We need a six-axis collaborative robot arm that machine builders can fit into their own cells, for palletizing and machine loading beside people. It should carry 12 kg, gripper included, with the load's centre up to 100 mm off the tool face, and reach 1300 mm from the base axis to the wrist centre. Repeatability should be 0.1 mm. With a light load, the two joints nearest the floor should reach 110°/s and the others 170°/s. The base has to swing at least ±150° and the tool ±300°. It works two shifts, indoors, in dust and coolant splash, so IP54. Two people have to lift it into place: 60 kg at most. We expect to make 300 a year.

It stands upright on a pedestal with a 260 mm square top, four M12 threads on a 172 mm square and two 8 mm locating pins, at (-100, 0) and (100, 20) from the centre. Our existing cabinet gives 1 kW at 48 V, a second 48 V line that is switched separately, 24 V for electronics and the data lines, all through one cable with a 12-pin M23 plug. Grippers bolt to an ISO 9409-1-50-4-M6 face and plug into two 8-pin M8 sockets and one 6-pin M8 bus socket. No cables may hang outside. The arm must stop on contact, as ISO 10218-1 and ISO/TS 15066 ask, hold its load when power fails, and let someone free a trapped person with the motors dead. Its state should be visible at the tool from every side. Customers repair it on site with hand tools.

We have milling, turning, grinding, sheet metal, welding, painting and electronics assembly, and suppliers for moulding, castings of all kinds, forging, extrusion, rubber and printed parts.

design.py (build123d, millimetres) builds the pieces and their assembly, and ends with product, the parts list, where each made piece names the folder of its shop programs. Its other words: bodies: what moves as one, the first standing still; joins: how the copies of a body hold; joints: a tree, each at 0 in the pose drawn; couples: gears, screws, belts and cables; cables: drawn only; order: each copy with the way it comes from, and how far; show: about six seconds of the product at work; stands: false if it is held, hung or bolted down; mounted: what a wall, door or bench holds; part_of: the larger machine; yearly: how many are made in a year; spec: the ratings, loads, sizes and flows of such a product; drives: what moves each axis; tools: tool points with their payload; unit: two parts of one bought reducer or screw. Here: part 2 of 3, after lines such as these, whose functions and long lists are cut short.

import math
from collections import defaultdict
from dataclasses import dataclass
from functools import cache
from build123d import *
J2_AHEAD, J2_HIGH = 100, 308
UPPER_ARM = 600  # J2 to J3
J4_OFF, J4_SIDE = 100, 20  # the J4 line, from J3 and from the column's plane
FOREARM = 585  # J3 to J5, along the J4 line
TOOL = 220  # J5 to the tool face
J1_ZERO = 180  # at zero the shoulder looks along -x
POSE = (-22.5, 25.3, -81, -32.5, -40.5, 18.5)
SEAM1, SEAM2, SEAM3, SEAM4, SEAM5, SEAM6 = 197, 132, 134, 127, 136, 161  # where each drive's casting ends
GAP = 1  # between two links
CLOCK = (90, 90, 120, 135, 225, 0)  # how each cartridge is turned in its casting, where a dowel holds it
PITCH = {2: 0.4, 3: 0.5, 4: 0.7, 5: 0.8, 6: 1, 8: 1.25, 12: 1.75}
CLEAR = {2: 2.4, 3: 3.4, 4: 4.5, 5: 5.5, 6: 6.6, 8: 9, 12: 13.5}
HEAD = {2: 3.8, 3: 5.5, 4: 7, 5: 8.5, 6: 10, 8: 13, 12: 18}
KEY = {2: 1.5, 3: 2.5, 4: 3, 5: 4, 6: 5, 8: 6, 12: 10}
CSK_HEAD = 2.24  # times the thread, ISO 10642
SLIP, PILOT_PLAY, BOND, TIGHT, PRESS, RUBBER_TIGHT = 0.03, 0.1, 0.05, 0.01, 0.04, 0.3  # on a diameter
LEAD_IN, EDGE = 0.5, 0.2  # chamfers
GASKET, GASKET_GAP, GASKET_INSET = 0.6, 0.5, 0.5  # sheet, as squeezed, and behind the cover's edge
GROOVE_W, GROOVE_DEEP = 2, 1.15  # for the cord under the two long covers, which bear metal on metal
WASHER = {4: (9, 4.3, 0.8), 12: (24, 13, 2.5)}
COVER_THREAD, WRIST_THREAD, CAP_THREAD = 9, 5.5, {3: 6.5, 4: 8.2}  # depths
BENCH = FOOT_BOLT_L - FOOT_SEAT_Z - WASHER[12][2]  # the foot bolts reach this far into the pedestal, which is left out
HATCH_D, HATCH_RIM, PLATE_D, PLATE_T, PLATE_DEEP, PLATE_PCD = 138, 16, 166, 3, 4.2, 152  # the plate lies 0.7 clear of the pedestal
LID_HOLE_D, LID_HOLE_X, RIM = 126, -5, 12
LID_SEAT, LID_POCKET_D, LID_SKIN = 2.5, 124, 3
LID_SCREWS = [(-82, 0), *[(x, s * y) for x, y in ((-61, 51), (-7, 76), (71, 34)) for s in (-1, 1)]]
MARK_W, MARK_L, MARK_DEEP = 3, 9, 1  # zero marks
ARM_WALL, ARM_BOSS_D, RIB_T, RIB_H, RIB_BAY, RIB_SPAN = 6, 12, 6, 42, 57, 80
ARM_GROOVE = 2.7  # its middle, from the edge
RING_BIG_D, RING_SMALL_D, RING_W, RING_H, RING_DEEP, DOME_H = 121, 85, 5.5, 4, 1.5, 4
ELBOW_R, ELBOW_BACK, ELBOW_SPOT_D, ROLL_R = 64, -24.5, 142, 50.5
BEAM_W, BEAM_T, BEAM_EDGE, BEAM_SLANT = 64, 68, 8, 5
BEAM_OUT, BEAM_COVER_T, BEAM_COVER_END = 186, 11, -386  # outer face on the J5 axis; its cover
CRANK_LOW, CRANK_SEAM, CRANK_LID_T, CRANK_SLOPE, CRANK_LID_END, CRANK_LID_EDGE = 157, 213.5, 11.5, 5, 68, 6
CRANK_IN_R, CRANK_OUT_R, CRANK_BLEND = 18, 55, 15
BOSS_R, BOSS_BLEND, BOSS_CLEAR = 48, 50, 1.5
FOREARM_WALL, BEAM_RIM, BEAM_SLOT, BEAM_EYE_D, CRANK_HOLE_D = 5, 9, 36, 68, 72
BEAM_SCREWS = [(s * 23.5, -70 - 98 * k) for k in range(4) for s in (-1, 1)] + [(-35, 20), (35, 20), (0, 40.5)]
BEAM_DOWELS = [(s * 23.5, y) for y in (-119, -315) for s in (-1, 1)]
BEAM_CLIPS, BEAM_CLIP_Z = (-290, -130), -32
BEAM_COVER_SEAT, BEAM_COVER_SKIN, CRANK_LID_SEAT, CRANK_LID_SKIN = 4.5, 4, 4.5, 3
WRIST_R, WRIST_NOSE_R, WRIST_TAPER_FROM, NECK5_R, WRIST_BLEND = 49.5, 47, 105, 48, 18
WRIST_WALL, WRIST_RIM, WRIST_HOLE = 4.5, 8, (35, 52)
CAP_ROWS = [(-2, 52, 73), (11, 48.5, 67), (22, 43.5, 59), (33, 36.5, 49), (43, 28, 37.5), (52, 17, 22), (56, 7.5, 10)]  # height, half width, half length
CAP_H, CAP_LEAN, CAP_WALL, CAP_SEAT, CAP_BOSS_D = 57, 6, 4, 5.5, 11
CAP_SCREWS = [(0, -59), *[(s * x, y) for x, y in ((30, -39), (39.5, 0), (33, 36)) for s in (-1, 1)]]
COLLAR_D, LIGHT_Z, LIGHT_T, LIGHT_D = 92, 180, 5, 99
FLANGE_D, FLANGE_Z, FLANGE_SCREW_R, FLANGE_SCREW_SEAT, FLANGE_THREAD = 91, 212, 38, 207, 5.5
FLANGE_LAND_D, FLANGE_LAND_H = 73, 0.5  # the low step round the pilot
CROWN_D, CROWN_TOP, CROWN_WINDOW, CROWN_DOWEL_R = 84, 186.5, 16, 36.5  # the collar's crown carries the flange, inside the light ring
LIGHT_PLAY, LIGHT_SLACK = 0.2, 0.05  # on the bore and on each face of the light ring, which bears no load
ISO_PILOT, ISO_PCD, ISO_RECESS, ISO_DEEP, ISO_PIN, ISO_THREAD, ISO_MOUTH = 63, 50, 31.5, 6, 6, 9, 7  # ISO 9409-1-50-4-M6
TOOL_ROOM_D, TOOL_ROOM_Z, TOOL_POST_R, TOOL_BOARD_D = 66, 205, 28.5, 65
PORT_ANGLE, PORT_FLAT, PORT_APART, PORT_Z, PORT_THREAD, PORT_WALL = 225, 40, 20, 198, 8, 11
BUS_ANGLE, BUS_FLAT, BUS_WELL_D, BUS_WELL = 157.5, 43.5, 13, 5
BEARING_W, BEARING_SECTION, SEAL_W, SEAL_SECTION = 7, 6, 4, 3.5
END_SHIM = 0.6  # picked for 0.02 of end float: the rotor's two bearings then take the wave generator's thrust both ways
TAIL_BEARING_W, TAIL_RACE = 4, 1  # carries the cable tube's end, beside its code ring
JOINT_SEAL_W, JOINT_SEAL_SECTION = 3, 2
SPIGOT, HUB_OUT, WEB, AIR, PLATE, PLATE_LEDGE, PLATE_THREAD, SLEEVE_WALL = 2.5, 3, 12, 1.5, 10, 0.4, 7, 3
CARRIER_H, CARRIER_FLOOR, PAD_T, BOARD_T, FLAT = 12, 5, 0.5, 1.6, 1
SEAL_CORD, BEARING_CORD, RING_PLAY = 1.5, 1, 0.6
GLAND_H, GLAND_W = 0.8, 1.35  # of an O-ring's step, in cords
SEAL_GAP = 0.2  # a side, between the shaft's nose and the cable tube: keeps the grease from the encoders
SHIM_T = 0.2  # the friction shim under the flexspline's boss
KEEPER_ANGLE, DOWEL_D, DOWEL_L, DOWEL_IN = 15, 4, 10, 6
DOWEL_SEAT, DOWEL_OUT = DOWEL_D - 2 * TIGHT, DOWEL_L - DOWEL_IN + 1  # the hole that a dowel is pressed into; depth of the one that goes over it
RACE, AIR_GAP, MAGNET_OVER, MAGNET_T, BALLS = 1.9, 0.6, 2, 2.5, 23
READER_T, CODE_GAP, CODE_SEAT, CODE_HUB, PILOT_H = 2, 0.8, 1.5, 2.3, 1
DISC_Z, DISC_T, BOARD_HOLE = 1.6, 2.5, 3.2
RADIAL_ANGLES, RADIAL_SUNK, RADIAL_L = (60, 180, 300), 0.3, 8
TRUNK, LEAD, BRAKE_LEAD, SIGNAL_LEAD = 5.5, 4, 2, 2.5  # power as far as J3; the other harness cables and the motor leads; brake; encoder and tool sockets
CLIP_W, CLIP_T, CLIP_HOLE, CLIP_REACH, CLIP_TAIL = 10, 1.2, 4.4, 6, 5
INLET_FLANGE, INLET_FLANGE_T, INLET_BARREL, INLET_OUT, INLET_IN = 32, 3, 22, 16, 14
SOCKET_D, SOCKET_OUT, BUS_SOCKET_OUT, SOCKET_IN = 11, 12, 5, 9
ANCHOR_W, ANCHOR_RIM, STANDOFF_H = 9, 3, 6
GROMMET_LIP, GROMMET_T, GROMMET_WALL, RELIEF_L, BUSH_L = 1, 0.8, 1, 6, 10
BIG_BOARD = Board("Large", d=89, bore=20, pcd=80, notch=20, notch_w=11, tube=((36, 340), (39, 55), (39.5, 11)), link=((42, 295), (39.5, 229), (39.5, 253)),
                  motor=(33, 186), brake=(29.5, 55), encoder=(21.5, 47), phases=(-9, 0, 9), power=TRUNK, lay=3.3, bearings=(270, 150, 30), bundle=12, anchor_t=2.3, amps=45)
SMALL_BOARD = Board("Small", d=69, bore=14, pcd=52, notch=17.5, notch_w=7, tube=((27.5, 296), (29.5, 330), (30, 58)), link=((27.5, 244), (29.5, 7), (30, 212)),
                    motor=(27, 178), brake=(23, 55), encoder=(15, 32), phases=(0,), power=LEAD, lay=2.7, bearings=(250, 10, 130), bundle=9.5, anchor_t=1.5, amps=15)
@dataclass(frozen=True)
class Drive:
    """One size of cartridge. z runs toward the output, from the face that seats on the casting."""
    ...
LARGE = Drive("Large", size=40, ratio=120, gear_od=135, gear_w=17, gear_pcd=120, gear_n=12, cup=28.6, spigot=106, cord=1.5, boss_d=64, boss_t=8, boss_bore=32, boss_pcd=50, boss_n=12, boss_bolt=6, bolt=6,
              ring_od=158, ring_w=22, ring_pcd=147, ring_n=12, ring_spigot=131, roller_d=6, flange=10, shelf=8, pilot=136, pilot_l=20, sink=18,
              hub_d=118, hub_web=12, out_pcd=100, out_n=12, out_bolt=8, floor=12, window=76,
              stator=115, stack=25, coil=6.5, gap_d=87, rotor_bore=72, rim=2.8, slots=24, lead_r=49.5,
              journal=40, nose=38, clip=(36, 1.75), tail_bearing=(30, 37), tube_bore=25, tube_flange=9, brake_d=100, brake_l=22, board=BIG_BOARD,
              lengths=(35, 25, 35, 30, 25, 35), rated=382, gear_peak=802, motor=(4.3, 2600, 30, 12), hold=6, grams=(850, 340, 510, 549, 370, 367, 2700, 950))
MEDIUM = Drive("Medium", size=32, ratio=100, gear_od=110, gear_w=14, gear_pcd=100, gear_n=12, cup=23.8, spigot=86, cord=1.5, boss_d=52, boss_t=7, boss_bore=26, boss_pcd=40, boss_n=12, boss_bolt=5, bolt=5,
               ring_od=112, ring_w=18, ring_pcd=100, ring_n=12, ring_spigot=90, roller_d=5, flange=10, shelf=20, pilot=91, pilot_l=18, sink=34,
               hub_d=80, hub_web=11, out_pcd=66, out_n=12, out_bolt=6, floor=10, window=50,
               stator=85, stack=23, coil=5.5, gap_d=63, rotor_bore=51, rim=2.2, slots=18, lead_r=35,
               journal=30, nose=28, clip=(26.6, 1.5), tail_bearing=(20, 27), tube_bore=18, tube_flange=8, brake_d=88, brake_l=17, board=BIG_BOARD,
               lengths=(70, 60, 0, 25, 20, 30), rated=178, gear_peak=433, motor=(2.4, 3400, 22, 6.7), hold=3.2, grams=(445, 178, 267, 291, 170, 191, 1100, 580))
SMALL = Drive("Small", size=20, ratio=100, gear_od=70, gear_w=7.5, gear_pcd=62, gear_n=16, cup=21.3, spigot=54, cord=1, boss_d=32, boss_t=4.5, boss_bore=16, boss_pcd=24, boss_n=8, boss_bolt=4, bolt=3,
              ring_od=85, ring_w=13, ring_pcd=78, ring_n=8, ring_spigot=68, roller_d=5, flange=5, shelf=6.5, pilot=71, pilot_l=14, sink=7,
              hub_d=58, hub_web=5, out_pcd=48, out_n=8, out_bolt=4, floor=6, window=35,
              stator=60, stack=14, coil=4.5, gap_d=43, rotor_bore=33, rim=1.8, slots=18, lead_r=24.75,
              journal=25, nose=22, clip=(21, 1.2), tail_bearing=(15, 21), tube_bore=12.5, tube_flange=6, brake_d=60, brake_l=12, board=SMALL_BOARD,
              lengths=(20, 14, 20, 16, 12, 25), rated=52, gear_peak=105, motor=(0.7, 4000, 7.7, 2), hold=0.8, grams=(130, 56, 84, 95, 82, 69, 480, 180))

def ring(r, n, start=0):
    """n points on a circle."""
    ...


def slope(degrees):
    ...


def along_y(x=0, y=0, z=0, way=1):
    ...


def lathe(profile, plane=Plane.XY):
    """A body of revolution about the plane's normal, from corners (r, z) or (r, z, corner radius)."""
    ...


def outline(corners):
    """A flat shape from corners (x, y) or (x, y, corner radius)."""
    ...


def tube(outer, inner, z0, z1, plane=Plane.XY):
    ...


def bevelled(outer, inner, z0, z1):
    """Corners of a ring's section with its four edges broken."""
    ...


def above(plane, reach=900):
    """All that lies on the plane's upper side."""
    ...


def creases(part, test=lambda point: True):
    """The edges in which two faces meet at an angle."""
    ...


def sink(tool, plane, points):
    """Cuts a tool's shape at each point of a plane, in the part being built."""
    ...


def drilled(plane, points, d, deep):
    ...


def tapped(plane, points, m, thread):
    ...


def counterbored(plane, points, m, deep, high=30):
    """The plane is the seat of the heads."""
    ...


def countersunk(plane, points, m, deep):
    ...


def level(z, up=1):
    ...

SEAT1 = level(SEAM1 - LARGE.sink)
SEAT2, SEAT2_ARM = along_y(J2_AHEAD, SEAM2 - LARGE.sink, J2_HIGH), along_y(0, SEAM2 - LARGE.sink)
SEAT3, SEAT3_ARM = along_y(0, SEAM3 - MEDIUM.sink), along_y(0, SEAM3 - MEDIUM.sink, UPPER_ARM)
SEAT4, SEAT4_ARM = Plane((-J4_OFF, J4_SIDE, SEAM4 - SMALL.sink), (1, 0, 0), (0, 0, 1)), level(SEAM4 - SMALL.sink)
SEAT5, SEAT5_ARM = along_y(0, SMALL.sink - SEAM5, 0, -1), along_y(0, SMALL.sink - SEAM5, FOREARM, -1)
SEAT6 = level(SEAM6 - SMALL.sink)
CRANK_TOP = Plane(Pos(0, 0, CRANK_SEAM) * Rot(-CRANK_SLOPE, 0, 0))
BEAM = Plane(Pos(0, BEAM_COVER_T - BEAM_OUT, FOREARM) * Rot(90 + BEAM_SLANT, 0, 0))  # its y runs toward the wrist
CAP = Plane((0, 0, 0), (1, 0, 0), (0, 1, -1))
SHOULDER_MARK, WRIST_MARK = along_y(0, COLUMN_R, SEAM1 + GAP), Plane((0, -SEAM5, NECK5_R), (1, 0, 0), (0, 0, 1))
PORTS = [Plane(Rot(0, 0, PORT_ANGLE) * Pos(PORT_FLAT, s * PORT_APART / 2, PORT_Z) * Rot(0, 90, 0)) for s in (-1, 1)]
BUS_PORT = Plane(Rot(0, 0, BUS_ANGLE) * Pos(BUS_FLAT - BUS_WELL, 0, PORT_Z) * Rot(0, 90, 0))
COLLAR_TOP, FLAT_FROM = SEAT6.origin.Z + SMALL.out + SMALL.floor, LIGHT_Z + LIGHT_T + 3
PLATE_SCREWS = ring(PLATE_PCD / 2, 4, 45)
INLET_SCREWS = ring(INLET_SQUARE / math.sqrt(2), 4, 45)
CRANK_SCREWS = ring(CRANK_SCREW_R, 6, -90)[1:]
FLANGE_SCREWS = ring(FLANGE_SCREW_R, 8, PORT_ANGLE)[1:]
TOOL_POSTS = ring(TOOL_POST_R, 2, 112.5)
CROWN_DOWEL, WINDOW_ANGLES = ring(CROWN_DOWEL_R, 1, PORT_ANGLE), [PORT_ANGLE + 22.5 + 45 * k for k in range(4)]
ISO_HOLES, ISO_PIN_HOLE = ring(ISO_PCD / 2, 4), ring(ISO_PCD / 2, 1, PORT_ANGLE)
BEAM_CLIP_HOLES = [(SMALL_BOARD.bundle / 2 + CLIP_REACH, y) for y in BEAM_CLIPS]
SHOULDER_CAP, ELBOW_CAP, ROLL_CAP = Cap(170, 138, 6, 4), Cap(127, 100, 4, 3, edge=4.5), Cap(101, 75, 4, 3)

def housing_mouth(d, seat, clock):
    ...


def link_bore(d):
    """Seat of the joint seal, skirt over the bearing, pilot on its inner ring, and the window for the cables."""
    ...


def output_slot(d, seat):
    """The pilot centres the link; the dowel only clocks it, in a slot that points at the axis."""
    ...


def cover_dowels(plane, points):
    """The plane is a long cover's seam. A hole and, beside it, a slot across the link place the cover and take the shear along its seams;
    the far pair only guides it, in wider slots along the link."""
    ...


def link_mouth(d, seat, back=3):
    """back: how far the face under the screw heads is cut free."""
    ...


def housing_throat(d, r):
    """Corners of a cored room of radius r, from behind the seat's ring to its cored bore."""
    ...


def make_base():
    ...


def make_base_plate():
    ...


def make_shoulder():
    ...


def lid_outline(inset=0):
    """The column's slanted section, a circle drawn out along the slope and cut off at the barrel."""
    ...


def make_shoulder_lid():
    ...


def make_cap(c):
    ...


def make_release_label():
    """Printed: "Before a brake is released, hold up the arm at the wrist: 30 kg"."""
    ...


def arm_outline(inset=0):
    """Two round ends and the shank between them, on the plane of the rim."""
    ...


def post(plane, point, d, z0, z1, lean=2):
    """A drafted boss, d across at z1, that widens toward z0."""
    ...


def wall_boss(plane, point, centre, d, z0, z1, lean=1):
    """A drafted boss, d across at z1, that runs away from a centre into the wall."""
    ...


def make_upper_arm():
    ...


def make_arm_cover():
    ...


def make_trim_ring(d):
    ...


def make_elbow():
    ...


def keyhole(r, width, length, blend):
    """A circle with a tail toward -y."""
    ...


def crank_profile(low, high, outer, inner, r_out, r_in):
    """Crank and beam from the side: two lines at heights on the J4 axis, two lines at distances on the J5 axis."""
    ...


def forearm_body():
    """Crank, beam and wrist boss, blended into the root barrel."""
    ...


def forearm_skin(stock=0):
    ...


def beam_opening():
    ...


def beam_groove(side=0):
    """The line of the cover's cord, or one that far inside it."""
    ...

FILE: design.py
def forearm_room(stock=0):
    wall, floor = FOREARM_WALL, SEAT4_ARM.origin.Z + SMALL.out + SMALL.floor + 1.5
    eye = SMALL.out + SMALL.floor + 1.5
    with BuildPart() as room:
        with BuildSketch(Plane.YZ):
            add(outline(crank_profile(CRANK_LOW + wall, CRANK_SEAM - BEAM_RIM, BEAM_OUT - BEAM_COVER_T - BEAM_RIM, BEAM_OUT - BEAM_T + wall, CRANK_OUT_R - 12, CRANK_IN_R + 6)))
        extrude(amount=BEAM_W / 2 - wall, both=True)
        fillet(creases(room.part, lambda p: p.Y < -1 and p.Z < FOREARM), 4)
        add(above(level(FOREARM - 10)), mode=Mode.SUBTRACT)
        add(tube(2 * (NECK5_R + BOSS_CLEAR + wall), 0, -40, eye, SEAT5_ARM), mode=Mode.SUBTRACT)
        add(lathe([(0, eye), (BOSS_R - wall, eye, 3), (BOSS_R - wall, 70), (0, 70)], SEAT5_ARM))
        add(above(BEAM.offset(-BEAM_RIM)), mode=Mode.SUBTRACT)
        add(lathe([(0, floor), (ROLL_R - wall, floor, 4), (ROLL_R - wall, CRANK_SEAM + 9), (0, CRANK_SEAM + 9)]) - above(CRANK_TOP.offset(-BEAM_RIM - 0.5)))
        add(tube(CRANK_HOLE_D, 0, -BEAM_RIM - 3, 1, CRANK_TOP))
        with BuildSketch(BEAM.offset(-BEAM_RIM - 2)):
            add(beam_opening())
        extrude(amount=BEAM_RIM + 3)
        for point in BEAM_CLIP_HOLES:
            add(post(BEAM, point, ARM_BOSS_D, BEAM_COVER_T - BEAM_T + 2, BEAM_CLIP_Z + stock), mode=Mode.SUBTRACT)
    return room.part


def make_forearm():
    with BuildPart() as forearm:
        add(forearm_skin())
        add(forearm_room(), mode=Mode.SUBTRACT)
        add(tube(2 * (NECK5_R + BOSS_CLEAR), 0, 0, 40, along_y(0, -SEAM5 - GAP, FOREARM)), mode=Mode.SUBTRACT)
        link_mouth(SMALL, SEAT4_ARM)
        link_mouth(SMALL, SEAT5_ARM)
        tapped(CRANK_TOP, CRANK_SCREWS, 3, CAP_THREAD[3])
        tapped(BEAM, BEAM_SCREWS, 3, CAP_THREAD[3])
        drilled(BEAM, BEAM_DOWELS, DOWEL_D, DOWEL_IN)
        with BuildSketch(BEAM):
            add(beam_groove(-GROOVE_W / 2))
            add(beam_groove(GROOVE_W / 2), mode=Mode.SUBTRACT)
        extrude(amount=-GROOVE_DEEP, mode=Mode.SUBTRACT)
        tapped(BEAM.offset(BEAM_CLIP_Z), BEAM_CLIP_HOLES, 4, COVER_THREAD)
    return forearm.part


def beam_cover_skin():
    """On the plane of its seam."""
    with BuildPart() as cover:
        add(BEAM.to_local_coords(forearm_body()))
        with BuildSketch():
            with Locations((0, BEAM_COVER_END)):
                Rectangle(4 * BOSS_R, FOREARM, align=(Align.CENTER, Align.MIN))
        extrude(amount=20, mode=Mode.INTERSECT)
    return cover.part


def beam_cover_room(stock=0):
    with BuildPart() as pocket:
        with BuildSketch(level(-stock)) as shape:
            add(keyhole(BEAM_EYE_D / 2 + stock * slope(5), BEAM_SLOT + 2 * stock * slope(5), -BEAM_COVER_END - 24 + stock * slope(5), 20))
            fillet(shape.vertices().group_by(Axis.Y)[0], 12)
        extrude(amount=BEAM_COVER_T - BEAM_COVER_SKIN + stock, taper=5)
        fillet(pocket.faces().sort_by(Axis.Z)[-1].edges(), 3)
    return pocket.part


def make_beam_cover():
    with BuildPart() as cover:
        add(beam_cover_skin())
        add(beam_cover_room(), mode=Mode.SUBTRACT)
        counterbored(level(BEAM_COVER_SEAT), BEAM_SCREWS, 3, BEAM_COVER_T)
        cover_dowels(level(0), BEAM_DOWELS)
    return cover.part


def crank_lid_outline(inset=0):
    return keyhole(ROLL_R - inset, BEAM_W - 2 * inset, CRANK_LID_END - inset, CRANK_BLEND + inset)


def make_crank_lid():
    with BuildPart() as lid:
        extrude(crank_lid_outline(), CRANK_LID_T)
        fillet(lid.faces().sort_by(Axis.Z)[-1].edges().filter_by(lambda e: e.center().Y > 0.1 - CRANK_LID_END), CRANK_LID_EDGE)
        add(tube(CRANK_HOLE_D, 0, 0, CRANK_LID_T - CRANK_LID_SKIN), mode=Mode.SUBTRACT)
        counterbored(level(CRANK_LID_SEAT), CRANK_SCREWS, 3, CRANK_LID_T)
    return lid.part


# ================================================================ wrist
def wrist_skin(stock=0):
    with BuildPart() as skin:
        with BuildSketch(Plane.YZ):
            with BuildLine():
                Polyline((WRIST_NOSE_R, SEAM6), (WRIST_NOSE_R, SEAM6 + 9), (0, SEAM6 + 9), (0, -80), (WRIST_R, -80), (WRIST_R, WRIST_TAPER_FROM))
                TangentArc((WRIST_R, WRIST_TAPER_FROM), (WRIST_NOSE_R, SEAM6), tangent=(0, 1))
            make_face()
        revolve(axis=Axis.Z)
        add(tube(2 * NECK5_R, 0, 0, SEAM5 + 9, Plane((0, 0, 0), (0, 0, -1), (0, -1, 0))))
        fillet(creases(skin.part, lambda p: -WRIST_R - 0.1 < p.Y < 0 and abs(p.Z) < NECK5_R + 0.1), WRIST_BLEND)
        for face in (level(SEAM6), along_y(0, -SEAM5, 0, -1), CAP):
            add(above(face.offset(stock)), mode=Mode.SUBTRACT)
    return skin.part


def wrist_room():
    r5, r6 = NECK5_R - WRIST_WALL, WRIST_R - WRIST_WALL
    with BuildPart() as room:
        add(lathe([(0, -220), (r6, -220), (r6, WRIST_TAPER_FROM - SEAT6.origin.Z), *housing_throat(SMALL, r6 - 1), (0, 0)], SEAT6))
        add(lathe([(0, SEAT5.origin.Y), (r5, SEAT5.origin.Y), *housing_throat(SMALL, r5), (0, 0)], SEAT5))
        add(above(CAP.offset(-WRIST_RIM)), mode=Mode.SUBTRACT)
        with BuildSketch(CAP.offset(-WRIST_RIM - 3)):
            Ellipse(*WRIST_HOLE)
        extrude(amount=WRIST_RIM + 4)
        add(tube(SMALL.board.d + 4, 0, SMALL.board_z - 12, SMALL.plate_front, SEAT5))  # room for the J5 board
    return room.part


def make_wrist():
    with BuildPart() as wrist:
        add(wrist_skin())
        add(wrist_room(), mode=Mode.SUBTRACT)
        housing_mouth(SMALL, SEAT5, CLOCK[4])
        housing_mouth(SMALL, SEAT6, CLOCK[5])
        tapped(CAP, CAP_SCREWS, 3, WRIST_THREAD)
        with BuildSketch(WRIST_MARK.offset(-MARK_DEEP)):
            SlotOverall(2 * MARK_L, MARK_W, rotation=90)
        extrude(amount=3 * MARK_DEEP, mode=Mode.SUBTRACT)
    return wrist.part


def cap_dome(wall=0, stock=0):
    """Its crown leans toward the J5 line."""
    with BuildPart() as shell:
        for z, half_width, half_length in CAP_ROWS:
            rise = max(z, 0) / CAP_H
            with BuildSketch(level(z - wall * rise - (wall > 0) * (z < 0))):
                with Locations((0, -CAP_LEAN * rise)):
                    Ellipse(half_length - 1.1 * wall * half_length / CAP_ROWS[0][2], half_width - 1.1 * wall * half_width / CAP_ROWS[0][1], rotation=90)
        loft([*shell.pending_faces, Vertex(0, -CAP_LEAN, CAP_H - wall)])
        if wall:
            for point in CAP_SCREWS:
                add(wall_boss(Plane.XY, point, (0, point[1] / 2), CAP_BOSS_D, CAP_H, -4), mode=Mode.SUBTRACT)
        add(above(level(GASKET_GAP - stock, -1)), mode=Mode.SUBTRACT)
    return shell.part


def make_wrist_cap():
    with BuildPart() as cap:
        add(cap_dome())
        add(cap_dome(CAP_WALL), mode=Mode.SUBTRACT)
        counterbored(level(CAP_SEAT), CAP_SCREWS, 3, CAP_SEAT, CAP_H)
    return cap.part


# ================================================================ tool end
def collar_profile():
    r, room, crown, c = COLLAR_D / 2, TOOL_ROOM_D / 2, (CROWN_D - PILOT_PLAY) / 2, LEAD_IN
    bore = [(x, z + SEAT6.origin.Z) for x, z in link_bore(SMALL)]
    return [*bore, (SMALL.window / 2, COLLAR_TOP), (room, COLLAR_TOP), (room, CROWN_TOP),
            (crown - c, CROWN_TOP), (crown, CROWN_TOP - c), (crown, LIGHT_Z), (r, LIGHT_Z), (r, SEAM6 + GAP + c), (r - c, SEAM6 + GAP)]


def make_tool_collar():
    with BuildPart() as collar:
        add(lathe(collar_profile()))
        drilled(level(COLLAR_TOP), SMALL.out_holes, CLEAR[SMALL.out_bolt], SMALL.floor)
        output_slot(SMALL, SEAT6)
        with BuildSketch(level(COLLAR_TOP)):  # the lamps shine out between the posts that are left
            for angle in WINDOW_ANGLES:
                Rectangle(COLLAR_D, CROWN_WINDOW, rotation=angle)
        extrude(amount=CROWN_TOP - COLLAR_TOP, mode=Mode.SUBTRACT)
        tapped(level(CROWN_TOP), FLANGE_SCREWS, 3, FLANGE_THREAD)
        drilled(level(CROWN_TOP), CROWN_DOWEL, DOWEL_D, DOWEL_IN)
        tapped(level(COLLAR_TOP), TOOL_POSTS, 3, PLATE_THREAD)
    return collar.part


def light_ring_profile():
    """With a step for an O-ring in each face."""
    r, bore, step, deep = LIGHT_D / 2, (CROWN_D + LIGHT_PLAY) / 2, CROWN_D / 2 + GLAND_W * SEAL_CORD, GLAND_H * SEAL_CORD
    low, top = LIGHT_Z + LIGHT_SLACK, LIGHT_Z + LIGHT_T - LIGHT_SLACK
    return [(step, low), (r, low, 2), (r, top, 2), (step, top), (step, LIGHT_Z + LIGHT_T - deep), (bore, LIGHT_Z + LIGHT_T - deep), (bore, LIGHT_Z + deep), (step, LIGHT_Z + deep)]


def make_light_ring():
    return lathe(light_ring_profile())


def flange_profile():
    r, p, c, low = FLANGE_D / 2, ISO_PILOT / 2 - SLIP / 2, LEAD_IN, LIGHT_Z + LIGHT_T
    return [(0, TOOL_ROOM_Z), (TOOL_ROOM_D / 2, TOOL_ROOM_Z), (TOOL_ROOM_D / 2, CROWN_TOP), (CROWN_D / 2, CROWN_TOP), (CROWN_D / 2, low),
            (r, low), (r, FLANGE_Z - 1), (r - 1, FLANGE_Z),
            (FLANGE_LAND_D / 2 + FLANGE_LAND_H, FLANGE_Z), (FLANGE_LAND_D / 2, FLANGE_Z + FLANGE_LAND_H), (p, FLANGE_Z + FLANGE_LAND_H), (p, TOOL - 1), (p - 1, TOOL),
            (ISO_RECESS / 2 + c, TOOL), (ISO_RECESS / 2, TOOL - c), (ISO_RECESS / 2, TOOL - ISO_DEEP), (0, TOOL - ISO_DEEP)]


def make_tool_flange():
    with BuildPart() as flange:
        add(lathe(flange_profile()))
        for angle, flat in ((PORT_ANGLE, PORT_FLAT), (BUS_ANGLE, BUS_FLAT)):
            with Locations(Rot(0, 0, angle) * Pos(flat, 0, FLAT_FROM)):
                Box(20, FLANGE_D, 40, align=(Align.MIN, Align.CENTER, Align.MIN), mode=Mode.SUBTRACT)
        tapped(level(TOOL), ISO_HOLES, 6, ISO_THREAD)
        drilled(level(TOOL), ISO_PIN_HOLE, ISO_PIN, ISO_DEEP + 1)
        sink(lathe([(0, 0), (ISO_MOUTH / 2, 0), (0, -ISO_MOUTH / 2)]), level(TOOL), ISO_HOLES + ISO_PIN_HOLE)
        counterbored(level(FLANGE_SCREW_SEAT), FLANGE_SCREWS, 3, FLANGE_SCREW_SEAT - CROWN_TOP)
        drilled(level(CROWN_TOP, -1), [(x, -y) for x, y in CROWN_DOWEL], DOWEL_D, DOWEL_OUT)
        for port in (*PORTS, BUS_PORT):
            drilled(port, [(0, 0)], PORT_THREAD, PORT_WALL)
        drilled(BUS_PORT.offset(BUS_WELL), [(0, 0)], BUS_WELL_D, BUS_WELL)
    return flange.part


# ================================================================ gaskets, cut from sheet
def gasket(shape, holes, m):
    with BuildPart() as sheet:
        extrude(shape, GASKET)
        drilled(level(GASKET), holes, CLEAR[m], GASKET)
    return sheet.part


def make_base_gasket():
    return gasket(Circle(PLATE_D / 2 - 0.5) - Circle(HATCH_D / 2), PLATE_SCREWS, 4)


def make_cap_gasket(c):
    return gasket(Circle(c.d / 2 - GASKET_INSET) - Circle(c.hole / 2), c.screws, c.m)


def make_lid_gasket():
    return gasket(lid_outline(GASKET_INSET) - Pos(LID_HOLE_X, 0) * Circle(LID_POCKET_D / 2 + 7), LID_SCREWS, 4)


def make_crank_gasket():
    return gasket(crank_lid_outline(GASKET_INSET) - Circle(CRANK_HOLE_D / 2), CRANK_SCREWS, 3)


def make_wrist_gasket():
    return gasket(Ellipse(WRIST_R * math.sqrt(2), WRIST_R, rotation=90) - Ellipse(*WRIST_HOLE), CAP_SCREWS, 3)


# ================================================================ drive cartridge: the pieces that are made
def gland(bore, cord, z, way):
    """Corners of an O-ring's step, from a pilot bore out to its face at z."""
    r, step = bore / 2, z + way * GLAND_H * cord
    return [(r, step), (r + GLAND_W * cord, step), (r + GLAND_W * cord, z)]


def sleeve_outside(d):
    c, flange, r = LEAD_IN, d.gear_od / 2, (d.sleeve_d - d.stacked * PILOT_PLAY) / 2
    back = 0 if d.stacked else d.web_rear
    return [(flange - c, d.gear_rear), (flange, d.gear_rear - c), (flange, back), (r, back), (r, d.plate_rear + c), (r - c, d.plate_rear)]


def sleeve_inside(d):
    """From the rear: seats of end plate, stator, bearing and seal."""
    c, plate, stator, coil, bearing, seal = LEAD_IN, d.plate_d / 2, d.stator / 2, d.stator / 2 - d.rim + 0.8, d.bearing_d / 2, d.journal / 2 + SEAL_SECTION
    return [(plate + c, d.plate_rear), (plate, d.plate_rear + c), (plate, d.plate_front), (stator, d.plate_front), (stator, d.stack_front), (coil, d.stack_front), (coil, d.web_rear),
            (bearing + c, d.web_rear), (bearing, d.web_rear + c), (bearing, d.web_rear + BEARING_W), (seal, d.web_rear + BEARING_W), (seal, d.web_front - c)]


def sleeve_front(d):
    return [(d.journal / 2 + SEAL_SECTION + LEAD_IN, d.web_front), (d.spigot / 2, d.web_front), *gland(d.spigot, d.cord, d.gear_rear, -1)]


def radial_seats(d, r):
    """Planes of the three screws that hold the end plate in the sleeve."""
    return [Plane(Rot(0, 0, a) * Pos(r, 0, d.plate_front - PLATE / 2) * Rot(0, 90, 0)) for a in RADIAL_ANGLES]


def make_sleeve(d):
    with BuildPart() as sleeve:
        add(lathe(sleeve_outside(d) + sleeve_inside(d) + sleeve_front(d)))
        if d.stacked:
            drilled(level(d.gear_rear), d.mount_holes, CLEAR[d.bolt], d.flange)
            drilled(level(d.gear_rear), d.keeper_holes, d.bolt, d.flange)
            drilled(level(d.gear_rear), d.seat_dowel(), DOWEL_D, d.flange)
        else:
            tapped(level(d.gear_rear), d.gear_holes, d.bolt, d.gear_thread)
        for seat in radial_seats(d, d.sleeve_d / 2 - RADIAL_SUNK):
            countersunk(seat, [(0, 0)], 3, SLEEVE_WALL)
    return sleeve.part


def gear_housing_outside(d):
    c, r = LEAD_IN, (d.gear_od if d.stacked else d.pilot - PILOT_PLAY) / 2
    flange = [] if d.stacked else [(r, 0), (d.ring_od / 2, 0)]
    rim = flange[-1][0] if flange else r
    return [(r - c, d.gear_front), (r, d.gear_front + c), *flange, (rim, d.ring_z - c), (rim - c, d.ring_z)]


def gear_housing_inside(d):
    shelf = d.gear_front + d.shelf
    return [*gland(d.ring_spigot, BEARING_CORD, d.ring_z, -1)[::-1], (d.ring_spigot / 2, shelf), (d.spigot / 2, shelf), *gland(d.spigot, d.cord, d.gear_front, 1)]


def make_gear_housing(d):
    with BuildPart() as housing:
        add(lathe(gear_housing_outside(d) + gear_housing_inside(d)))
        if d.stacked:
            drilled(level(d.ring_z), d.mount_holes + d.keeper_holes, CLEAR[d.bolt], d.ring_z - d.gear_front)
        else:
            drilled(level(d.ring_z), d.mount_holes, CLEAR[d.bolt], d.flange)
            drilled(level(d.ring_z), d.keeper_holes, d.bolt, d.flange)
            drilled(level(d.ring_z), d.seat_dowel(), DOWEL_D, d.flange)
            drilled(level(d.gear_front + d.shelf), d.gear_holes, CLEAR[d.bolt], d.shelf)
    return housing.part


def end_plate_outside(d):
    c, r = LEAD_IN, d.plate_d / 2 - SLIP
    return [(r - EDGE, d.plate_front), (r, d.plate_front - EDGE), (r, d.plate_rear + c), (r - c, d.plate_rear)]


def end_plate_inside(d):
    c, r, floor = LEAD_IN, d.bearing_d / 2, d.plate_front - BEARING_W - END_SHIM
    return [(r - 2 + c, d.plate_rear), (r - 2, d.plate_rear + c), (r - 2, floor), (r, floor), (r, d.plate_front - c), (r + c, d.plate_front)]

def make_end_plate(d):
    with BuildPart() as plate:
        add(lathe(end_plate_outside(d) + end_plate_inside(d)))
        tapped(level(d.plate_rear, -1), d.brake_holes, 3, PLATE_THREAD)
        drilled(level(d.plate_rear, -1), [(0, d.lead_r)], d.lead_way, PLATE)
        with BuildSketch(level(d.plate_rear, -1)):  # the leads are laid in through this slit, with their plug on
            with Locations((0, d.lead_r)):
                Rectangle(LEAD, d.lead_way + 5, align=(Align.CENTER, Align.MIN))
        extrude(amount=-PLATE, mode=Mode.SUBTRACT)
        for seat in radial_seats(d, d.plate_d / 2):
            tapped(seat, [(0, 0)], 3, PLATE_THREAD)
    return plate.part


def shaft_front(d):
    """From the nose to the collar that stops the magnet ring."""
    c, nose, journal, shoulder, collar = LEAD_IN, (d.nose + PRESS / 2) / 2, (d.journal + TIGHT) / 2, d.journal / 2 + RACE - 0.15, d.rotor_bore / 2 + 1.5
    return [(nose - c, d.nose_end), (nose, d.nose_end - c), (nose, d.gear_rear), (journal - c, d.gear_rear), (journal, d.gear_rear - 2 * c), (journal, d.web_rear),
            (shoulder, d.web_rear), (shoulder, d.stack_front + MAGNET_OVER + 2), (collar, d.stack_front + MAGNET_OVER + 2), (collar, d.stack_front + MAGNET_OVER)]


def shaft_rear(d):
    """From the collar to the tail."""
    c, hub, journal, shoulder, tail = LEAD_IN, (d.rotor_bore - BOND) / 2, (d.journal + TIGHT) / 2, d.journal / 2 + RACE - 0.15, (d.tail - SLIP) / 2
    back, code, end = d.stack_rear - MAGNET_OVER, (d.tail - 1) / 2, d.brake_rear - CODE_SEAT
    return [(hub, d.stack_front + MAGNET_OVER), (hub, back + c), (hub - c, back), (shoulder, back), (shoulder, d.plate_front), (journal, d.plate_front), (journal, d.tail_start + 1),
            (tail, d.tail_start), (tail, d.brake_rear + CODE_SEAT), (code, d.brake_rear + CODE_SEAT), (code, end + 0.3), (code - 0.3, end)]


def shaft_flats(d):
    """Distance from the axis and the two ends of the flats that drive wave generator and brake disc."""
    return [(d.nose / 2 - FLAT, d.gear_rear, d.nose_end), (d.tail / 2 - FLAT, d.brake_rear - CODE_SEAT, d.tail_start)]


def shaft_land(d):
    """The narrow part of the bore, from the nose: a gap seal on the cable tube."""
    r = d.tube / 2 + SEAL_GAP
    return [(r + LEAD_IN, d.nose_end), (r, d.nose_end - LEAD_IN), (r, d.gear_rear)]


def make_rotor_shaft(d):
    bore, end = d.shaft_bore / 2, d.brake_rear - CODE_SEAT
    with BuildPart() as shaft:
        add(lathe([*shaft_front(d), *shaft_rear(d), (bore, end), (bore, d.gear_rear), *shaft_land(d)[::-1]]))
        add(tube(d.journal, d.clip[0], d.gear_front, d.gear_front + d.clip[1] + 0.1), mode=Mode.SUBTRACT)  # DIN 471 groove
        for x, z0, z1 in shaft_flats(d):
            with Locations((x, 0, z0)):
                Box(5, d.journal, z1 - z0, align=(Align.MIN, Align.CENTER, Align.MIN), mode=Mode.SUBTRACT)
    return shaft.part


def cable_tube_front(d):
    c, spigot, flange, top = LEAD_IN, (d.boss_bore - SLIP) / 2, d.boss_d / 2, d.tube_top
    return [(spigot - c, top), (spigot, top - c), (spigot, d.boss_rear), (flange, d.boss_rear), (flange, d.boss_rear - d.tube_flange)]


def cable_tube_rear(d):
    r, journal, step = d.tube / 2, (d.tail_bearing[0] - TIGHT) / 2, d.reader_z + 0.2
    return [(r, d.boss_rear - d.tube_flange), (r, step + 0.3), (r - 0.3, step), (journal, step), (journal, d.tube_end + 0.3), (journal - 0.3, d.tube_end)]


def make_cable_tube(d):
    bore, top = d.tube_bore / 2, d.tube_top
    with BuildPart() as pipe:
        add(lathe([*cable_tube_front(d), *cable_tube_rear(d), (bore + 0.3, d.tube_end), (bore, d.tube_end + 0.3), (bore, top - 0.8), (bore + 0.8, top)]))
        drilled(level(d.boss_rear), d.boss_holes, d.boss_bolt, d.tube_flange)
    return pipe.part


def notch_corners(b, root, reach):
    """The way of the leads of motor, brake and encoder, seen from behind."""
    left, right = -b.notch_w / 2, b.notch_w / 2 + BRAKE_LEAD + 1
    return [(left, root, 2.5), (right, root, 2.5), (right, reach), (left, reach)]


def carrier_outside(d):
    r, spigot = d.brake_d / 2, (d.reader_d + 5 - SLIP) / 2
    return [(spigot - 0.3, d.brake_rear + PILOT_H), (spigot, d.brake_rear + PILOT_H - 0.3), (spigot, d.brake_rear), (r, d.brake_rear), (r, d.carrier_rear)]


def carrier_inside(d):
    seat, room, stop = d.tail_bearing[1] / 2, d.reader_d / 2 + 0.5, d.reader_z - TAIL_BEARING_W
    return [(seat - TAIL_RACE, d.carrier_rear), (seat - TAIL_RACE, stop), (seat, stop), (seat, d.reader_z - 0.3), (seat + 0.3, d.reader_z), (room, d.reader_z), (room, d.brake_rear + PILOT_H)]


def make_carrier(d):
    rear = level(d.carrier_rear, -1)
    with BuildPart() as carrier:
        add(lathe(carrier_outside(d) + carrier_inside(d)))
        counterbored(level(d.reader_z, -1), d.brake_holes, 3, CARRIER_H - CARRIER_FLOOR, CARRIER_FLOOR)
        tapped(rear, d.board.holes, 3, PLATE_THREAD)
        drilled(rear, d.reader_holes, 2, CARRIER_FLOOR)
        with BuildSketch(rear):
            add(outline(notch_corners(d.board, d.notch, d.brake_d)))
        extrude(amount=-CARRIER_H - PILOT_H, mode=Mode.SUBTRACT)
    return carrier.part


def board_shape(b, d):
    with BuildSketch() as shape:
        Circle(d / 2)
        Circle(b.bore / 2, mode=Mode.SUBTRACT)
        add(outline(notch_corners(b, b.notch, d)), mode=Mode.SUBTRACT)
        with Locations(*b.holes):
            Circle(BOARD_HOLE / 2, mode=Mode.SUBTRACT)
    return shape.sketch


def make_thermal_pad(b):
    with BuildPart() as pad:
        extrude(board_shape(b, b.pcd + 8), PAD_T)
    return pad.part


def make_drive_board(b):
    with BuildPart() as board:
        extrude(board_shape(b, b.d), BOARD_T)
    return board.part


def make_anchor(b):
    """Stands on one of the board's screws, and holds the harness on the joint's axis."""
    hole, foot = b.anchor_hole, b.holes[-1]
    with BuildPart() as anchor:
        with BuildSketch():
            add(keyhole(hole / 2 + ANCHOR_RIM, ANCHOR_W, b.pcd / 2, 4))
            with Locations(foot):
                Circle(ANCHOR_W / 2)
                Circle(CLEAR[3] / 2, mode=Mode.SUBTRACT)
            Circle(hole / 2, mode=Mode.SUBTRACT)
        extrude(amount=b.anchor_t)
    return anchor.part


def make_tool_board():
    with BuildPart() as board:
        add(tube(TOOL_BOARD_D, 0, 0, BOARD_T))
        drilled(level(BOARD_T), TOOL_POSTS, BOARD_HOLE, BOARD_T)
    return board.part


# ================================================================ drive cartridge: bought units
def keyed_bore(d, z0, z1):
    """A bore with one flat."""
    with BuildPart() as bore:
        add(tube(d, 0, z0, z1))
        add(above(Plane.YZ.offset(d / 2 - FLAT + SLIP / 2), 300), mode=Mode.SUBTRACT)
    return bore.part


def make_circular_spline(d):
    bore, spigot, r, z0, z1 = d.teeth_d / 2 + 0.1, (d.spigot - SLIP) / 2, d.gear_od / 2, d.gear_rear, d.gear_front
    with BuildPart() as spline:
        add(lathe([(bore, z0), (bore + 0.4, z0 - SPIGOT), (spigot - EDGE, z0 - SPIGOT), (spigot, z0 - SPIGOT + EDGE), (spigot, z0), (r, z0), (r, z1), (spigot, z1),
                   (spigot, z1 + SPIGOT - EDGE), (spigot - EDGE, z1 + SPIGOT), (bore + 0.4, z1 + SPIGOT), (bore, z1)]))
        drilled(level(z1), d.gear_holes or d.mount_holes + d.keeper_holes, CLEAR[d.bolt], d.gear_w)
    return spline.part


def make_flexspline(d):
    r, wall, bore, boss, z = d.teeth_d / 2, d.cup_wall, d.boss_bore / 2, d.boss_d / 2, d.boss_rear
    with BuildPart() as cup:
        add(lathe([(r, d.gear_rear), (r, z + wall, 2 + wall), (boss, z + wall), (boss, d.boss_front), (bore, d.boss_front), (bore, z + EDGE), (bore + EDGE, z), (r - wall, z, 2), (r - wall, d.gear_rear)]))
        drilled(level(d.boss_front), d.boss_holes, CLEAR[d.boss_bolt], d.boss_t)
    return cup.part


def make_friction_shim(d):
    """The boss's screws pass the output torque through it by friction."""
    with BuildPart() as shim:
        add(tube(d.boss_d, d.boss_bore, d.boss_front, d.ring_z))
        drilled(level(d.ring_z), d.boss_holes, CLEAR[d.boss_bolt], SHIM_T)
    return shim.part


def make_wave_generator(d):
    r, middle, ball = d.teeth_d / 2 - d.cup_wall - 0.1, d.gear_rear + d.gear_w / 2, d.size / 9
    pitch = r - 1.5 * ball
    with BuildPart() as plug:
        add(tube(2 * r, 2 * pitch + 1.6 * ball, d.gear_rear + 0.5, d.gear_front - 0.5))
        add(tube(2 * pitch - 1.6 * ball, 0, d.gear_rear, d.gear_front))
        with Locations(*[(x, y, middle) for x, y in ring(pitch, BALLS, 4)]):
            Sphere(ball)
        add(keyed_bore(d.nose, d.gear_rear, d.gear_front), mode=Mode.SUBTRACT)
        add(lathe([(0, d.gear_rear), (d.nose / 2 + EDGE, d.gear_rear), (0, d.gear_rear + d.nose / 2 + EDGE)]) & above(level(d.gear_rear + 2, -1)), mode=Mode.SUBTRACT)
    return plug.part


def make_outer_ring(d):
    bore, spigot, r, step = d.hub_d / 2 + 0.3, (d.ring_spigot - SLIP) / 2, d.ring_od / 2, (d.ring_pcd - HEAD[d.bolt] - 1) / 2
    with BuildPart() as outer:
        add(lathe([(bore, d.ring_z - SPIGOT), (spigot, d.ring_z - SPIGOT), (spigot, d.ring_z), (r, d.ring_z),
                   (r, d.ring_seat - LEAD_IN), (r - LEAD_IN, d.ring_seat), (step, d.ring_seat), (step, d.ring_top), (bore, d.ring_top),
                   (bore, d.race_z + d.roller), (bore + d.roller, d.race_z), (bore, d.race_z - d.roller)]))
        drilled(level(d.ring_seat), d.mount_holes + d.keeper_holes, CLEAR[d.bolt], d.ring_seat - d.ring_z)
    return outer.part


def make_inner_ring(d):
    bore, r, web = d.boss_bore / 2, (d.hub_d - SLIP) / 2, d.ring_z + d.hub_web
    with BuildPart() as inner:
        add(lathe([(bore, d.ring_z + EDGE), (bore + EDGE, d.ring_z), (r, d.ring_z), (r, d.race_z - d.roller - 0.2), (r + d.roller + 0.2, d.race_z), (r, d.race_z + d.roller + 0.2), (r, d.out - LEAD_IN), (r - LEAD_IN, d.out),
                   (d.window / 2, d.out), (d.window / 2, web), (bore + 1, web), (bore, web - 1)]))
        drilled(level(web), d.boss_holes, CLEAR[d.boss_bolt], d.hub_web)
        drilled(level(d.out), d.out_holes, d.out_bolt, d.out_thread)
        drilled(level(d.out), d.dowel_hole, DOWEL_SEAT, DOWEL_IN)
    return inner.part


@cache
def make_stator(d):
    r, bore = d.stator / 2 - d.rim - 0.2, d.gap_d / 2 + 1.2
    with BuildPart() as stack:
        add(lathe(bevelled(d.stator - BOND, d.gap_d, d.stack_rear, d.stack_front)))
        with BuildSketch(level(d.stack_rear)):
            with PolarLocations(0, d.slots):
                add(outline([(radius, side * radius * math.pi / d.slots * share) for radius, side, share in ((bore, -1, 0.5), (r, -1, 0.6), (r, 1, 0.6), (bore, 1, 0.5))]))
        extrude(amount=d.stack, mode=Mode.SUBTRACT)
    return stack.part


def make_windings(d):
    r, bore, z0, z1 = d.stator / 2 - d.rim, d.gap_d / 2 + 1, d.stack_rear - d.coil, d.stack_front + d.coil
    with BuildPart() as coils:
        add(lathe([(bore, z0), (r, z0, 1), (r, z1, 1), (bore, z1)]))
        add(make_stator(d), mode=Mode.SUBTRACT)
    return coils.part


def make_magnet_ring(d):
    r, z0, z1 = d.gap_d / 2 - AIR_GAP, d.stack_rear - MAGNET_OVER, d.stack_front + MAGNET_OVER
    with BuildPart() as rotor:
        add(lathe(bevelled(2 * r, d.rotor_bore, z0, z1)))
        with BuildSketch(level(z0)):
            with PolarLocations(r, d.slots - d.slots // 9 * 2):
                Rectangle(2 * MAGNET_T, 1.5)
        extrude(amount=z1 - z0, mode=Mode.SUBTRACT)
    return rotor.part


def make_bearing_inner(bore, width, race):
    r, middle, groove, section = bore / 2 + race, width / 2, 0.4 * race, bevelled(bore + 2 * race, bore, 0, width)
    return lathe([*section[:4], (r, middle - 1.2), (r - groove, middle - 0.4), (r - groove, middle + 0.4), (r, middle + 1.2), *section[4:]])


def make_bearing_outer(bore, outer, width, race):
    r, rim, middle, groove = bore / 2 + race + 0.04, outer / 2 - race, width / 2, 0.4 * race
    return lathe([(r, 0.5), (rim, 0.5), (rim, 0), *bevelled(outer, 0, 0, width)[2:6], (rim, width), (rim, width - 0.5), (r, width - 0.5),
                  (r, middle + 1.2), (r - groove, middle + 0.4), (r - groove, middle - 0.4), (r, middle - 1.2)])


def make_lip_seal(d):
    lip, r = d.journal / 2, (d.journal + RUBBER_TIGHT) / 2 + SEAL_SECTION
    return lathe([(lip + 1, 0), (r, 0), (r, SEAL_W), (r - 1, SEAL_W), (r - 1, 1), (lip + 1.7, 1), (lip + 1.2, SEAL_W - 0.5), (lip + 0.4, SEAL_W - 0.5), (lip - 0.2, SEAL_W - 1.2)])


def make_joint_seal(d):
    """It stands still in the link's skirt; its lip looks outward, and runs on the ground steel rim of the output bearing."""
    lip, r, w = d.ring_od / 2, (d.seal_seat + RUBBER_TIGHT) / 2, JOINT_SEAL_W
    return lathe([(lip + 0.6, w), (r, w), (r, 0), (r - 0.7, 0), (r - 0.7, w - 0.9), (lip + 1, w - 0.9), (lip + 0.3, 0.3), (lip - 0.2, 0.6)])


def make_end_shim(d):
    return tube(d.bearing_d - 0.2, d.bearing_d - 4, 0, END_SHIM)


def make_circlip(d):
    r, back = d.clip[0] / 2, d.nose / 9
    with BuildPart() as clip:
        with BuildSketch():
            with Locations((-back / 4, 0)):
                Circle(r + 0.75 * back)
            with Locations((r + 1.5, 0)):
                RectangleRounded(5, 11, 2)
            Circle(r, mode=Mode.SUBTRACT)
            with Locations((r, 0)):
                Rectangle(12, 2, mode=Mode.SUBTRACT)
            with Locations((r + 2, -3), (r + 2, 3)):
                Circle(1, mode=Mode.SUBTRACT)
        extrude(amount=d.clip[1])
    return clip.part


def make_brake(d):
    """Flange, armature and coil body; the disc runs in the slot."""
    bore, r, spigot, seat, z0, z1 = d.tail / 2 + 3, d.brake_d / 2, d.bearing_d / 2 - 2 - SLIP / 2, (d.reader_d + 5) / 2, d.brake_rear, d.plate_rear
    with BuildPart() as brake:
        add(lathe([(bore, z1 + PILOT_H), (spigot, z1 + PILOT_H), (spigot, z1), (r, z1), (r, z0), (seat + EDGE, z0), (seat, z0 + EDGE), (seat, z0 + CODE_SEAT + 0.5), (bore, z0 + CODE_SEAT + 0.5),
                   (bore, z1 - DISC_Z - DISC_T - 0.15), (d.disc_r + 1, z1 - DISC_Z - DISC_T - 0.15), (d.disc_r + 1, z1 - DISC_Z + 0.15), (bore, z1 - DISC_Z + 0.15)]))
        drilled(level(z0, -1), d.brake_holes, CLEAR[3], d.brake_l)
        with BuildSketch(level(z0, -1)):
            with Locations((0, d.lead_r + 10)):
                SlotCenterToCenter(20, d.lead_way, rotation=90)
        extrude(amount=-d.brake_l, mode=Mode.SUBTRACT)
    return brake.part


def make_brake_disc(d):
    hub, z = d.tail / 2 + 2, d.plate_rear - DISC_Z
    with BuildPart() as disc:
        add(lathe([(0, z + 1.5), (hub, z + 1.5), (hub, z), (d.disc_r, z), (d.disc_r, z - DISC_T), (hub, z - DISC_T), (hub, z - 7), (0, z - 7)]))
        add(keyed_bore(d.tail, z - 7, z + 1.5), mode=Mode.SUBTRACT)
    return disc.part


def make_motor_code(d):
    """With a groove for the puller."""
    r, top, section = d.tail / 2 + 4, d.brake_rear + CODE_SEAT, bevelled(d.tail + 8, d.tail - 1 - PRESS, d.code_z, d.brake_rear + CODE_SEAT)
    return lathe([*section[:4], (r, top - 4), (r - 1, top - 4), (r - 1, top - 2.5), (r, top - 2.5), *section[4:]])


def make_output_code(d):
    """Pressed on to a gauge that stands on the brake, which sets the reader's gap; a puller takes it by its back."""
    bore, hub, r, end = (d.tube - PRESS) / 2, d.shaft_bore / 2, d.tail / 2 - 1, d.code_z - CODE_HUB
    return lathe([(bore, end), (hub, end), (hub, d.code_z), (r, d.code_z), (r, d.code_step), (bore + EDGE, d.code_step), (bore, d.code_step - EDGE)])


def make_reader(d):
    with BuildPart() as reader:
        add(tube(d.reader_d, d.shaft_bore + 1, d.reader_z, d.reader_z + READER_T))
        drilled(level(d.reader_z, -1), d.reader_holes, CLEAR[2], READER_T)
    return reader.part


# ================================================================ standard parts
def hex_socket(m, top, deep):
    with BuildPart() as key:
        with BuildSketch(level(top)):
            RegularPolygon(KEY[m] / 2, 6, major_radius=False)
        extrude(amount=-deep)
    return key.part


def make_cap_screw(m, length):
    r, head, tip = m / 2, HEAD[m] / 2, 0.6 * PITCH[m]
    with BuildPart() as screw:
        add(lathe([(0, m), (head - m / 12, m), (head, 0.9 * m), (head, 0), (r, 0), (r, tip - length), (r - tip, -length), (0, -length)]))
        add(hex_socket(m, m, 0.55 * m), mode=Mode.SUBTRACT)
    return screw.part


def make_flat_screw(m, length):
    r, head, tip = m / 2, CSK_HEAD * m / 2, 0.6 * PITCH[m]
    with BuildPart() as screw:
        add(lathe([(0, 0), (head, 0), (r, r - head), (r, tip - length), (r - tip, -length), (0, -length)]))
        add(hex_socket(m - 1, 0, 0.44 * m), mode=Mode.SUBTRACT)
    return screw.part


def make_washer(m):
    return tube(*WASHER[m][:2], 0, WASHER[m][2])


def make_dowel():
    r = DOWEL_D / 2
    return lathe([(0, 0), (r - 0.4, 0), (r, 0.4), (r, DOWEL_L - 0.4), (r - 0.4, DOWEL_L), (0, DOWEL_L)])


def make_o_ring(bore, cord):
    with BuildPart() as seal:
        Torus((bore + cord) / 2, cord / 2)
    return seal.part


def make_cord(shape, inset):
    """An endless round cord, as it lies in its groove; z = 0 is the face that it seals."""
    path = Pos(0, 0, -GROOVE_DEEP / 2) * shape(inset).face().outer_wire()
    with BuildPart() as seal:
        with BuildSketch(Plane(path @ 0, z_dir=path % 0)):
            Circle(SEAL_CORD / 2)
        sweep(path=path)
    return seal.part


def make_standoff(stud):
    with BuildPart() as standoff:
        with BuildSketch():
            RegularPolygon(HEAD[3] / 2, 6, major_radius=False)
        extrude(amount=STANDOFF_H)
        add(tube(3, 0, -stud, 0))
        drilled(level(STANDOFF_H), [(0, 0)], 3, 4.5)
    return standoff.part


def make_grommet(outer, bore, length):
    """outer: the hole that it is pressed into. Its lip lies under z = 0."""
    r = (outer + RUBBER_TIGHT) / 2
    return lathe([(bore / 2, -GROMMET_T), (outer / 2 + GROMMET_LIP, -GROMMET_T), (outer / 2 + GROMMET_LIP, 0), (r, 0), (r, length - 0.3), (r - 0.3, length), (bore / 2, length)])


def make_relief(b):
    """A rubber insert, slit to each of its three bores; its lip lies under z = 0."""
    with BuildPart() as insert:
        add(make_grommet(b.anchor_hole, 0, RELIEF_L))
        with BuildSketch(level(-GROMMET_T)):
            for d, (x, y), bearing in zip(b.cables, b.lanes, b.bearings):
                with Locations((x, -y)):
                    Circle(d / 2)
                    Rectangle(b.anchor_hole, 0.3, rotation=-bearing, align=(Align.MIN, Align.CENTER))
        extrude(amount=GROMMET_T + RELIEF_L, mode=Mode.SUBTRACT)
    return insert.part


def make_clip(d):
    """A P-clip, closed; the cable runs along y."""
    r, hole = d / 2 + CLIP_T, d / 2 + CLIP_REACH
    with BuildPart() as clip:
        with BuildSketch(Plane.XZ):
            with Locations((0, r)):
                Circle(r)
            Rectangle(hole + CLIP_TAIL, 2 * CLIP_T, align=Align.MIN)
            with Locations((0, r)):
                Circle(d / 2, mode=Mode.SUBTRACT)
        extrude(amount=CLIP_W / 2, both=True)
        drilled(level(2 * CLIP_T), [(hole, 0)], CLIP_HOLE, 2 * CLIP_T)
    return clip.part


def make_inlet():
    r = INLET_BARREL / 2
    with BuildPart() as inlet:
        with BuildSketch():
            RectangleRounded(INLET_FLANGE, INLET_FLANGE, 3)
        extrude(amount=INLET_FLANGE_T)
        add(lathe([(0, -INLET_IN), (r - 0.1, -INLET_IN), (r - 0.1, 0), (r + 0.5, 0), (r + 0.5, INLET_OUT), (r - 1.5, INLET_OUT), (r - 1.5, 6), (0, 6)]))
        add([tube(1.6, 0, 6, INLET_OUT - 2, Plane((x, y, 0))) for x, y in ring(6.5, 9) + ring(2.4, 3)])
        drilled(level(INLET_FLANGE_T), INLET_SCREWS, CLEAR[3], INLET_FLANGE_T)
    return inlet.part


def make_socket(pins, out):
    """An M8 socket that screws into a wall."""
    r, thread = SOCKET_D / 2, PORT_THREAD / 2
    with BuildPart() as socket:
        add(lathe([(0, -SOCKET_IN), (thread, -SOCKET_IN), (thread, 0), (r, 0), (r, out - 0.5), (r - 0.5, out), (thread, out), (thread, out - 4), (2.7, out - 4), (2.7, out - 1), (0, out - 1)]))
        if out > BUS_WELL:
            with BuildSketch():
                RegularPolygon(r + 0.5, 6, major_radius=False)
            extrude(amount=3)
        drilled(level(out - 1), [(0, 0), *ring(1.8, pins - 1)], 0.8, 3)
    return socket.part


LINKS = ("base", "shoulder", "upper arm", "elbow", "forearm", "wrist", "tool end")
FRAMES = [Pos(0, 0, BENCH)]
for move in (Rot(0, 0, J1_ZERO + POSE[0]), Pos(J2_AHEAD, 0, J2_HIGH) * Rot(0, POSE[1], 0), Pos(0, 0, UPPER_ARM) * Rot(0, POSE[2], 0),
             Pos(-J4_OFF, J4_SIDE, 0) * Rot(0, 0, POSE[3]), Pos(0, 0, FOREARM) * Rot(0, POSE[4], 0), Rot(0, 0, POSE[5])):
    FRAMES.append(FRAMES[-1] * move)
BASE, SHOULDER, ARM, ELBOW, FORE, WRIST, TOOL_END = range(7)


@dataclass(frozen=True)
class Joint:
    """A cartridge that seats in one link, turned by `clock` there, and has its output screwed to the other."""

    n: int
    drive: Drive
    housing: int
    seat: Plane
    output: int
    out_seat: Plane

    clock = property(lambda j: CLOCK[j.n - 1])
    name = property(lambda j: f"J{j.n}")
    rotor = property(lambda j: f"J{j.n} rotor")
    fixed = property(lambda j: FRAMES[j.housing] * j.seat.location * Rot(0, 0, j.clock))
    moving = property(lambda j: FRAMES[j.output] * j.out_seat.location)
    board = property(lambda j: j.fixed * level(j.drive.board_z, -1).location)
    axis = property(lambda j: way(FRAMES[j.n], (0, 1, 0) if j.n in (2, 3, 5) else (0, 0, 1)))


JOINTS = J1, J2, J3, J4, J5, J6 = (Joint(1, LARGE, BASE, SEAT1, SHOULDER, SEAT1), Joint(2, LARGE, SHOULDER, SEAT2, ARM, SEAT2_ARM),
                                   Joint(3, MEDIUM, ELBOW, SEAT3, ARM, SEAT3_ARM), Joint(4, SMALL, ELBOW, SEAT4, FORE, SEAT4_ARM),
                                   Joint(5, SMALL, WRIST, SEAT5, FORE, SEAT5_ARM), Joint(6, SMALL, WRIST, SEAT6, TOOL_END, SEAT6))

# ================================================================ the list of pieces
CHARCOAL, ORANGE, BRIGHT, STEEL, BLACK, RUBBER = "#453f41 paint", "#f87408 paint", "aluminium", "steel", "blackened steel", "black rubber"
A356, BAR, PCB = "aluminium A356", "aluminium 6061-T6", "FR4"
PIECES, MAKERS, PLACES, BODIES, JOINS = {}, {}, defaultdict(list), defaultdict(list), []


def made(name, maker, material, finish, *sizes):
    PIECES[name], MAKERS[name] = {"folder": name.lower().replace(" ", "_"), "material": material, "finish": finish}, (maker, sizes)


def bought(name, maker, sold_as, *sizes, **facts):
    PIECES[name], MAKERS[name] = {"bought": sold_as, **facts}, (maker, sizes)
    return name


def grommet(name, kind, outer, bore, length):
    bought(name, make_grommet, f"rubber {kind} for a {outer} mm hole, bore {bore}, {length} long", outer, bore, length, material="rubber NBR", finish=RUBBER, grams=round((outer ** 2 - bore ** 2) * length / 900, 1))


def threads(points, m, z0, z1, male=False, pitch=None):
    return [{"male": male, "d": m, "pitch": pitch or PITCH[m], "from": [x, y, z0], "to": [x, y, z1]} for x, y in points]


# The shop has no furnace for A356: the castings go out to a heat treater for T6 between pouring and milling, and come back to a hardness test.
for piece in (("Base", make_base, A356, CHARCOAL), ("Base plate", make_base_plate, "aluminium 5052-H32", BRIGHT), ("Shoulder", make_shoulder, A356, CHARCOAL),
              ("Shoulder lid", make_shoulder_lid, BAR, CHARCOAL), ("Shoulder cap", make_cap, BAR, CHARCOAL, SHOULDER_CAP),
              ("Release label", make_release_label, "aluminium 5052-H32", "#f2c200 paint"),
              ("Upper arm", make_upper_arm, A356, CHARCOAL), ("Upper arm cover", make_arm_cover, A356, CHARCOAL),
              ("Large trim ring", make_trim_ring, "ABS", "#f87408 plastic", RING_BIG_D), ("Small trim ring", make_trim_ring, "ABS", "#f87408 plastic", RING_SMALL_D),
              ("Elbow", make_elbow, A356, ORANGE), ("Elbow cap", make_cap, BAR, ORANGE, ELBOW_CAP), ("Roll cap", make_cap, BAR, ORANGE, ROLL_CAP),
              ("Forearm", make_forearm, A356, ORANGE), ("Forearm cover", make_beam_cover, A356, ORANGE), ("Crank lid", make_crank_lid, BAR, ORANGE),
              ("Wrist", make_wrist, A356, ORANGE), ("Wrist cap", make_wrist_cap, A356, ORANGE),
              ("Tool collar", make_tool_collar, BAR, BRIGHT), ("Light ring", make_light_ring, "acrylic", "clear"), ("Tool flange", make_tool_flange, BAR, BRIGHT),
              ("Tool board", make_tool_board, PCB, "green plastic")):
    made(*piece)
for name, maker, *sizes in (("Base", make_base_gasket), ("Shoulder lid", make_lid_gasket), ("Shoulder cap", make_cap_gasket, SHOULDER_CAP),
                            ("Elbow cap", make_cap_gasket, ELBOW_CAP), ("Roll cap", make_cap_gasket, ROLL_CAP), ("Crank lid", make_crank_gasket),
                            ("Wrist", make_wrist_gasket)):
    made(f"{name} gasket", maker, "rubber NBR", RUBBER, *sizes)
for name, shape, inset in (("Upper arm", arm_outline, ARM_GROOVE), ("Forearm", beam_groove, 0)):
    girth = round(shape(inset).face().outer_wire().length)
    bought(f"{name} gasket", make_cord, f"O-ring of endless round cord {SEAL_CORD}, NBR, {girth} long", shape, inset, material="rubber NBR", finish=RUBBER, grams=round(girth / 450, 1))
for b in (BIG_BOARD, SMALL_BOARD):
    made(f"{b.name} drive board", make_drive_board, PCB, "green plastic", b)
    made(f"{b.name} thermal pad", make_thermal_pad, "silicone", "grey rubber", b)
    made(f"{b.name} harness anchor", make_anchor, "aluminium 5052-H32", BRIGHT, b)
    bought(f"{b.name} strain relief", make_relief, f"slit strain relief grommet for a {b.anchor_hole} mm hole, three cables of {b.power}, {LEAD} and {LEAD}", b,
           material="rubber NBR", finish=RUBBER, grams=round(b.anchor_hole ** 2 / 200, 1))
